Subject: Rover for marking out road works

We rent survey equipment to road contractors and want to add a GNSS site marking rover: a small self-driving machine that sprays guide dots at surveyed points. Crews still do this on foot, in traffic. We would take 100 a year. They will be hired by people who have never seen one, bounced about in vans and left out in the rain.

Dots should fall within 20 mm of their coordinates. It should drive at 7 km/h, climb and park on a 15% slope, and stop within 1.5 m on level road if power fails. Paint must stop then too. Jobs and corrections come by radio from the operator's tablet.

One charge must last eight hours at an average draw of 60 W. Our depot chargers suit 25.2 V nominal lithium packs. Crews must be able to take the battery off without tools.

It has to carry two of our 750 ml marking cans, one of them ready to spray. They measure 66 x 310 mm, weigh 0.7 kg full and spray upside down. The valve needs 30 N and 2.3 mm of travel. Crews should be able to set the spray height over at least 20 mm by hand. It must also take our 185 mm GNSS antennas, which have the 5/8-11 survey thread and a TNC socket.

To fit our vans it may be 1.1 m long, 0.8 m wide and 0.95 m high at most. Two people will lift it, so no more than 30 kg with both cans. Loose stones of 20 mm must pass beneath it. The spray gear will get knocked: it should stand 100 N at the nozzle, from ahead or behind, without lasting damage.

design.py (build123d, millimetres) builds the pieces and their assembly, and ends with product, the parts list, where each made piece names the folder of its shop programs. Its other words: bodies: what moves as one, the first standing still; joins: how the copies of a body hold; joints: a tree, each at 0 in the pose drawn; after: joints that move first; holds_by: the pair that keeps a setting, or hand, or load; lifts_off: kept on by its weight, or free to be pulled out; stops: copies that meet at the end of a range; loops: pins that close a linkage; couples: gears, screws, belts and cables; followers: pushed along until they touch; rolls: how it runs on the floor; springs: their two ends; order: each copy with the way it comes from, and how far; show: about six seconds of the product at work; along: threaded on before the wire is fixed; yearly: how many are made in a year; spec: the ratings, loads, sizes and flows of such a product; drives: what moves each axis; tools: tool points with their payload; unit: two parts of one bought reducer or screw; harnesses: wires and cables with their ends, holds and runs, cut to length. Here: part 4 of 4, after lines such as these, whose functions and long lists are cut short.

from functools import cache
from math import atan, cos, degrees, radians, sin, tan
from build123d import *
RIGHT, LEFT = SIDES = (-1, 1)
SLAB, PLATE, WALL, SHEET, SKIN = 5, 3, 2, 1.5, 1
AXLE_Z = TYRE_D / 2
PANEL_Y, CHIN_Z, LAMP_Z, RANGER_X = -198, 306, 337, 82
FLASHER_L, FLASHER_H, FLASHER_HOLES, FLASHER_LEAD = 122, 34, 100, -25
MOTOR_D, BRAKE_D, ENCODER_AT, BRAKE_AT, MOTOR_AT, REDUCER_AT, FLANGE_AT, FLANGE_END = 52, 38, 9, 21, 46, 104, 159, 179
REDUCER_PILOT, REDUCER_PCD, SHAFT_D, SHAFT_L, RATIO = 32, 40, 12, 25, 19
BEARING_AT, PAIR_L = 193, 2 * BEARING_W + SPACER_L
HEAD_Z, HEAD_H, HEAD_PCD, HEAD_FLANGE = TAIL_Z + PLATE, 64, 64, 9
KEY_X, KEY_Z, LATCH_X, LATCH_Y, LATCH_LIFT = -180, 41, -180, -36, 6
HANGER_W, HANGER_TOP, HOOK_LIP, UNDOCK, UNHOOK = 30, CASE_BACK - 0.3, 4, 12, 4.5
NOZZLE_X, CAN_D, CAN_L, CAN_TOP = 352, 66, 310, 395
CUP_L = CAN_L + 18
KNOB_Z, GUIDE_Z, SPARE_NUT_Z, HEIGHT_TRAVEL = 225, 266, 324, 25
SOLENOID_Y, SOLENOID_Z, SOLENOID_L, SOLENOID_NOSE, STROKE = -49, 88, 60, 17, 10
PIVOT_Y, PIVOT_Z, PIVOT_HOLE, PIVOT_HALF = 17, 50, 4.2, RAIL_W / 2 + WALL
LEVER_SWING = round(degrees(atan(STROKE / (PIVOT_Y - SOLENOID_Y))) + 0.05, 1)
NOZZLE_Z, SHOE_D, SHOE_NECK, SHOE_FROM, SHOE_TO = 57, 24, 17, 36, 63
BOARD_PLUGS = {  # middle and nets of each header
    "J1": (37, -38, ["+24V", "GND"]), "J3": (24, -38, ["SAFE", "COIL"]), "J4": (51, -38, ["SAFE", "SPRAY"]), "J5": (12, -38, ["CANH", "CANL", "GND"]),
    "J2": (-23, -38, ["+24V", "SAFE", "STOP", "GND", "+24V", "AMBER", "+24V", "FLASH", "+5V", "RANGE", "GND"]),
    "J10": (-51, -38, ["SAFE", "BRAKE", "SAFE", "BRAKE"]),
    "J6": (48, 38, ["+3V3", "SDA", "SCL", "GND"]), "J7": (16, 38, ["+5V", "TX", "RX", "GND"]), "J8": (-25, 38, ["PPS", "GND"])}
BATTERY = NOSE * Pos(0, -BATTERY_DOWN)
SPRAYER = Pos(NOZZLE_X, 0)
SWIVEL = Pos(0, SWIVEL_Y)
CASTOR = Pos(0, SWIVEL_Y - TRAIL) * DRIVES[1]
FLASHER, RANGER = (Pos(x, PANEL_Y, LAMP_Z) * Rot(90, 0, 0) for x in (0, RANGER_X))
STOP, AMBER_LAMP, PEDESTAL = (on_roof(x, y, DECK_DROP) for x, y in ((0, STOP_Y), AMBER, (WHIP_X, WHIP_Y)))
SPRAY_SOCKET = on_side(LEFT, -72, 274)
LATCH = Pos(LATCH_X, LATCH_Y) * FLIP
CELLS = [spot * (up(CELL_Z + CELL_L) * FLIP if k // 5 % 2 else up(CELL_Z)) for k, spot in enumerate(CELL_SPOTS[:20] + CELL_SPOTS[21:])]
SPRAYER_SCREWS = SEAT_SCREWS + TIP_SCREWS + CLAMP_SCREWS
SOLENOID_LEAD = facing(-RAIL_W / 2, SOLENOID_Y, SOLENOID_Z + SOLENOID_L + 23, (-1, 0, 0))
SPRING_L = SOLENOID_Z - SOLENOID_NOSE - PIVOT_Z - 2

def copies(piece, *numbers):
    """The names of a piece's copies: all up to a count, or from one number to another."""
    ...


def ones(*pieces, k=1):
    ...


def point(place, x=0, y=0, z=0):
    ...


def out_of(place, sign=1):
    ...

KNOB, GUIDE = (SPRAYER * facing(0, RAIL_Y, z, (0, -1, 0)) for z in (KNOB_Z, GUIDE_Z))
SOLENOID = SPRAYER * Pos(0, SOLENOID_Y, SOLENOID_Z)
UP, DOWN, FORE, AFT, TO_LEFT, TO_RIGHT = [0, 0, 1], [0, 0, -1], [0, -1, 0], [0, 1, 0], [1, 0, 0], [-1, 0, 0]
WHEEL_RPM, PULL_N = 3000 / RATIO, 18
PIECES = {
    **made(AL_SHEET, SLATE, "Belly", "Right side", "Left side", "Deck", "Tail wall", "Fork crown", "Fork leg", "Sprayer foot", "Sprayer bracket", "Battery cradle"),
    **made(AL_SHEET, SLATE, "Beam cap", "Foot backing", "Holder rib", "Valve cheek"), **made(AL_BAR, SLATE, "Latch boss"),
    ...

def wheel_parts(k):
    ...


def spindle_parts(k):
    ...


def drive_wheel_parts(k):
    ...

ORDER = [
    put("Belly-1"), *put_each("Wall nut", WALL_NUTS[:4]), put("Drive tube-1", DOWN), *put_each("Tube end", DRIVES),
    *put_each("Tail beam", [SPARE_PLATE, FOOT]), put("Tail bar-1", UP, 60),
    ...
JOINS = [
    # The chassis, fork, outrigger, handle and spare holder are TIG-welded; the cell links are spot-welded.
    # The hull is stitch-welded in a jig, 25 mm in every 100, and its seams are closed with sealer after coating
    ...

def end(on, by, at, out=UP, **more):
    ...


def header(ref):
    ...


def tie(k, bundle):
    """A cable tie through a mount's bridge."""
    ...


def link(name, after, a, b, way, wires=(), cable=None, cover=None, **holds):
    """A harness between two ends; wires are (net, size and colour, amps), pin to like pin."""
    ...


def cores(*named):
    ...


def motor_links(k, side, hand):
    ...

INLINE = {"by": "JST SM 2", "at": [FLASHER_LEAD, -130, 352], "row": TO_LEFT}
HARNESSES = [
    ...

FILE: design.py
    link("Sprayer lead", "Sprayer plug-1", end("Sprayer socket-1", "M12 4", point(SPRAY_SOCKET, z=44), out_of(SPRAY_SOCKET), drawn="Sprayer plug-1", fitted_in_place=True),
         end("Solenoid body-1", "lead", point(SOLENOID, 9, 0, SOLENOID_L)), [240, [240, -88, 260], [272, -112, 232], [310, -110, 195], [312, -75, 172], "g", 37],
         g={"by": "Lead grommet-1", "at": point(SPRAYER * SOLENOID_LEAD, z=-WALL / 2), "along": TO_LEFT},
         cable={"kind": "2x0.5 flex cable red", "d": 4.6, "cores": cores(("SAFE", "brown", 1.2), ("SPRAY", "blue", 1.2))}),
    link("Flasher lead", "@lamps", end("Flasher body-1", "lead", point(FLASHER, FLASHER_LEAD), AFT, pitch=2), {**INLINE, "out": FORE, "mates": "Hood.flash", "fitted_in_place": True}, [65],
         [("+24V", "AWG24 red", 0.2), ("FLASH", "AWG24 grey", 0.2)]),
    {"name": "Hood", "after": "@tray",
     "ends": {"ctl": header("J2"), "stop": end("Stop body-1", "solder", point(STOP, z=-26), out_of(STOP, -1), pitch=3, after="Stop nut-1"),
              "amber": end("Amber lamp-1", "lead", point(AMBER_LAMP, z=-14), out_of(AMBER_LAMP, -1), pitch=2, row=AFT),
              "flash": {**INLINE, "out": AFT, "mates": "Flasher lead.b"}, "range": end("Ranger-1", "lead", point(RANGER, z=-16), AFT, pitch=2)},
     "holds": {"t": tie(6, 6), "y": {"at": [-15, -60, 330], "along": [0, 0.95, -0.3]}},
     "runs": [["ctl", 135, [-23, 88, 350], [-21, 50, 328], "t"], {"via": ["t", 75, "y"], "cover": "braid"}, ["y", 125, [0, -145, 352], "stop"], ["y", 155, [-85, -130, 348], "amber"],
              ["y", 70, "flash"], ["y", 180, [70, -130, 352], [RANGER_X, -158, 349], "range"]],
     "wires": [[net, f"ctl.{k}", to, size, amps] for k, (net, (to, size, amps)) in enumerate(zip(BOARD_PLUGS["J2"][2], (
         ("stop.1", "AWG22 red", 1.3), ("stop.2", "AWG22 orange", 1.3), ("stop.3", "AWG26 white", 0.01), ("stop.4", "AWG26 black", 0.01),
         ("amber.1", "AWG24 red", 0.02), ("amber.2", "AWG24 yellow", 0.02), ("flash.1", "AWG24 red", 0.2), ("flash.2", "AWG24 grey", 0.2),
         ("range.1", "AWG26 pink", 0.01), ("range.2", "AWG26 green", 0.01), ("range.3", "AWG26 black", 0.01))), 1)]},
    {"name": "Brakes", "after": "@tray",
     "ends": {"ctl": header("J10"), **{hand: end(f"Brake body-{k}", "lead", [side * BRAKE_AT, 16.5, AXLE_Z], [-side, 0, 0], row=UP, pitch=1.8)
                                       for k, side, hand in ((1, RIGHT, "right"), (2, LEFT, "left"))}},
     "holds": {"t": tie(8, 4), "y": {"at": [0, 16, 195], "along": UP}},
     "runs": [["ctl", 100, [-54, 84, 330], "t"], {"via": ["t", 125, "y"], "cover": "sleeve"}, ["y", 80, [-4, 16, 150], "right"], ["y", 80, [4, 16, 150], "left"]],
     "wires": [[net, f"ctl.{k}", to, f"AWG22 {colour}", 0.25] for k, (net, to, colour) in enumerate(
         zip(BOARD_PLUGS["J10"][2], ("right.1", "right.2", "left.1", "left.2"), ("orange", "brown") * 2), 1)]},
    *motor_links(1, RIGHT, "Right"), *motor_links(2, LEFT, "Left")]

DOT = [{"move": {"spray": STROKE}, "seconds": 0.25}, {"move": {"spray": 0}, "seconds": 0.25}]

product = {
    "name": "GNSS site marking rover",
    "yearly": 100,
    "pieces": PIECES,
    "bodies": {
        "frame": ["Belly-1"], "right wheel": drive_wheel_parts(1), "left wheel": drive_wheel_parts(2),
        "right rotor": ones("Motor rotor", "Brake disc"), "left rotor": ones("Motor rotor", "Brake disc", k=2),
        "castor": ones("Castor stem", "Fork crown", "Stem screw", "Castor axle", "Hub sleeve") + spindle_parts(3)
        + copies("Fork leg", 2) + copies("Wheel bearing inner", 2) + copies("Axle sleeve", 2) + copies("Axle screw", 2),
        "castor wheel": wheel_parts(3) + ["Castor hub-1"] + copies("Wheel bearing outer", 2),
        "sprayer": ones("Sprayer rail", "Height knob", "Guide sleeve", "Guide screw", "Can seat", "Can clamp", "Clamp knob", "Clamp nut", "Solenoid body", "Solenoid nut", "Pivot pin", "Pivot clip", "Lead grommet", "Can")
        + copies("Rail nut", 3) + copies("Sprayer screw", len(SPRAYER_SCREWS)) + ["Solenoid block-1"] + copies("Valve cheek", 2) + copies("Cheek screw", 4),
        "plunger": ones("Solenoid plunger", "Plunger pin", "Spring washer"), "lever": ["Spray lever-1"], "shoe": ["Nozzle shoe-1"], "nozzle": ["Nozzle-1"],
        "battery": ones("Battery case", "Key cap", "Plug cap", "Management board", "Battery socket", "Key switch", "Key switch nut", "Pack vent") + copies("Cap screw", 8)
        + copies("Cell holder", 2) + copies("Cell", len(CELLS)) + copies("Cell link", 6) + copies("End link", 2) + copies("Cell liner", 2) + copies("Cap gasket", 2) + copies("Socket screw", 2),
        "latch": ["Latch pin-1"], "stop button": ["Stop head-1"]},
    "joins": JOINS,
    "joints": [
        *[{"name": name, "type": "hinge", "on": "frame", "moves": name, "at": [side * x, 0, AXLE_Z], "axis": TO_LEFT}
          for side, hand in zip(SIDES, ("right", "left")) for name, x in ((f"{hand} wheel", BEARING_AT + PAIR_L / 2), (f"{hand} rotor", (MOTOR_AT + REDUCER_AT) / 2))],
        {"name": "castor swivel", "type": "hinge", "on": "frame", "moves": "castor", "at": point(SWIVEL, z=HEAD_Z + PAIR_L / 2), "axis": UP},
        {"name": "castor wheel", "type": "hinge", "on": "castor", "moves": "castor wheel", "at": point(CASTOR), "axis": TO_LEFT},
        {"name": "sprayer height", "type": "slide", "on": "frame", "moves": "sprayer", "at": point(KNOB), "axis": UP, "range": [0, HEIGHT_TRAVEL], "holds_by": ["Height knob-1", "Sprayer bracket-1"]},
        {"name": "spray", "type": "slide", "on": "sprayer", "moves": "plunger", "at": point(SOLENOID), "axis": UP, "range": [0, STROKE]},
        {"name": "lever", "type": "hinge", "on": "sprayer", "moves": "lever", "at": [NOZZLE_X, PIVOT_Y, PIVOT_Z], "axis": TO_RIGHT, "range": [0, LEVER_SWING]},
        {"name": "shoe", "type": "slide", "on": "sprayer", "moves": "shoe", "at": [NOZZLE_X, 0, PIVOT_Z], "axis": UP, "range": [0, 3], "lifts_off": True},
        {"name": "valve", "type": "slide", "on": "sprayer", "moves": "nozzle", "at": [NOZZLE_X, 0, CAN_TOP - CUP_L], "axis": UP, "range": [0, 3]},
        {"name": "latch", "type": "slide", "on": "frame", "moves": "latch", "at": point(BATTERY * LATCH), "axis": out_of(BATTERY * LATCH), "range": [0, LATCH_LIFT], "holds_by": ["Latch body-1", "Latch pin-1"]},
        # At the end of its slide the battery still hangs on the rail; the lift that unhooks it is no joint
        {"name": "battery", "type": "slide", "on": "frame", "moves": "battery", "at": point(BATTERY, z=14), "axis": TO_RIGHT, "range": [0, UNDOCK], "after": {"latch": LATCH_LIFT}},
        {"name": "stop button", "type": "slide", "on": "frame", "moves": "stop button", "at": point(STOP), "axis": out_of(STOP, -1), "range": [0, 4], "holds_by": ["Stop body-1", "Stop head-1"]}],
    "stops": [{"joint": "sprayer height", "at": travel, "between": ["Guide sleeve-1", "Sprayer bracket-1"]} for travel in (0, HEIGHT_TRAVEL)]
    + [{"joint": "battery", "at": 0, "between": ["Plug cap-1", "Dock block-1"]}, {"joint": "battery", "at": UNDOCK, "between": ["Key cap-1", "Battery cradle-1"]}],
    "loops": [{"between": ["lever", "plunger"], "type": "slot", "at": [NOZZLE_X, SOLENOID_Y, PIVOT_Z], "axis": TO_LEFT, "along": AFT}],
    # The valve's own spring and the can's pressure shut it
    "followers": [{"joint": "shoe", "between": ["Nozzle shoe-1", "Spray lever-1"], "toward": -1}, {"joint": "valve", "between": ["Nozzle-1", "Nozzle shoe-1"], "toward": -1}],
    "couples": [{"follows": f"{hand} rotor", "drive": f"{hand} wheel", "ratio": RATIO, "between": ones("Motor rotor", "Reducer carrier", k=k), "unit": True} for k, hand in enumerate(("right", "left"), 1)],
    "springs": [{"copy": "Return spring-1", "from": ["plunger", point(SOLENOID, z=-SOLENOID_NOSE - SPRING_L)], "to": ["sprayer", point(SOLENOID, z=-SOLENOID_NOSE)]}],
    "rolls": {"along": FORE, "wheels": [["right wheel", "Tyre-1"], ["left wheel", "Tyre-2"], ["castor wheel", "Tyre-3"]]},
    # 0.286 N m (0.76 peak) through 19:1 at 83%. The peak is for forward pull only: the controller holds braking and reversing to 6 A, 5.7 N m, which keeps the tail down.
    # Without power each spring brake holds 3.8 N m at the wheel: a stop from 7 km/h within 1 m, and parking on 20%.
    # Downhill the controller holds the rover to 3.5 km/h, so that the brakes alone can still stop it on 15%.
    "drives": [*[{"joint": f"{hand} wheel", "by": ones("Motor stator", "Motor rotor", k=k), "rated": 4.5, "peak": 12, "speed": round(6 * WHEEL_RPM), "brake": True} for k, hand in enumerate(("right", "left"), 1)],
               # 18 N at the start of the stroke and more as it closes, where valve and spring ask 10 to 13 N; it holds 25 N without end
               {"joint": "spray", "by": ["Solenoid body-1", "Solenoid plunger-1"], "rated": PULL_N, "peak": 30, "speed": 250, "brake": False}],
    "tools": [{"on": "Can seat-1", "at": [NOZZLE_X, 0, NOZZLE_Z - 4], "payload_kg": 0.7}],
    "harnesses": HARNESSES,
    "order": ORDER,
    "show": [{"move": {"castor swivel": 180, "roll": 250}, "seconds": 1.2}, *DOT, {"move": {"roll": 550}, "seconds": 0.9}, *DOT,
             {"move": {"sprayer height": HEIGHT_TRAVEL}, "seconds": 0.8}, {"move": {"roll": 850}, "seconds": 0.9}, *DOT],
    "spec": {"grams": 21900, "size": [None, 900, 833], "volts": 25.2, "watts": 60, "run_hours": 8,
             "flows": [{"of": "paint", "in": point(SPRAYER, z=CAN_TOP - CUP_L + 5), "out": point(SPRAYER, z=SHOE_FROM + 1), "bore": 0.8}],
             "work": [{"drive": "spray", "by": "motor", "out": "valve", "travel": 2.3, "newtons": 30, "rated": PULL_N}]}}
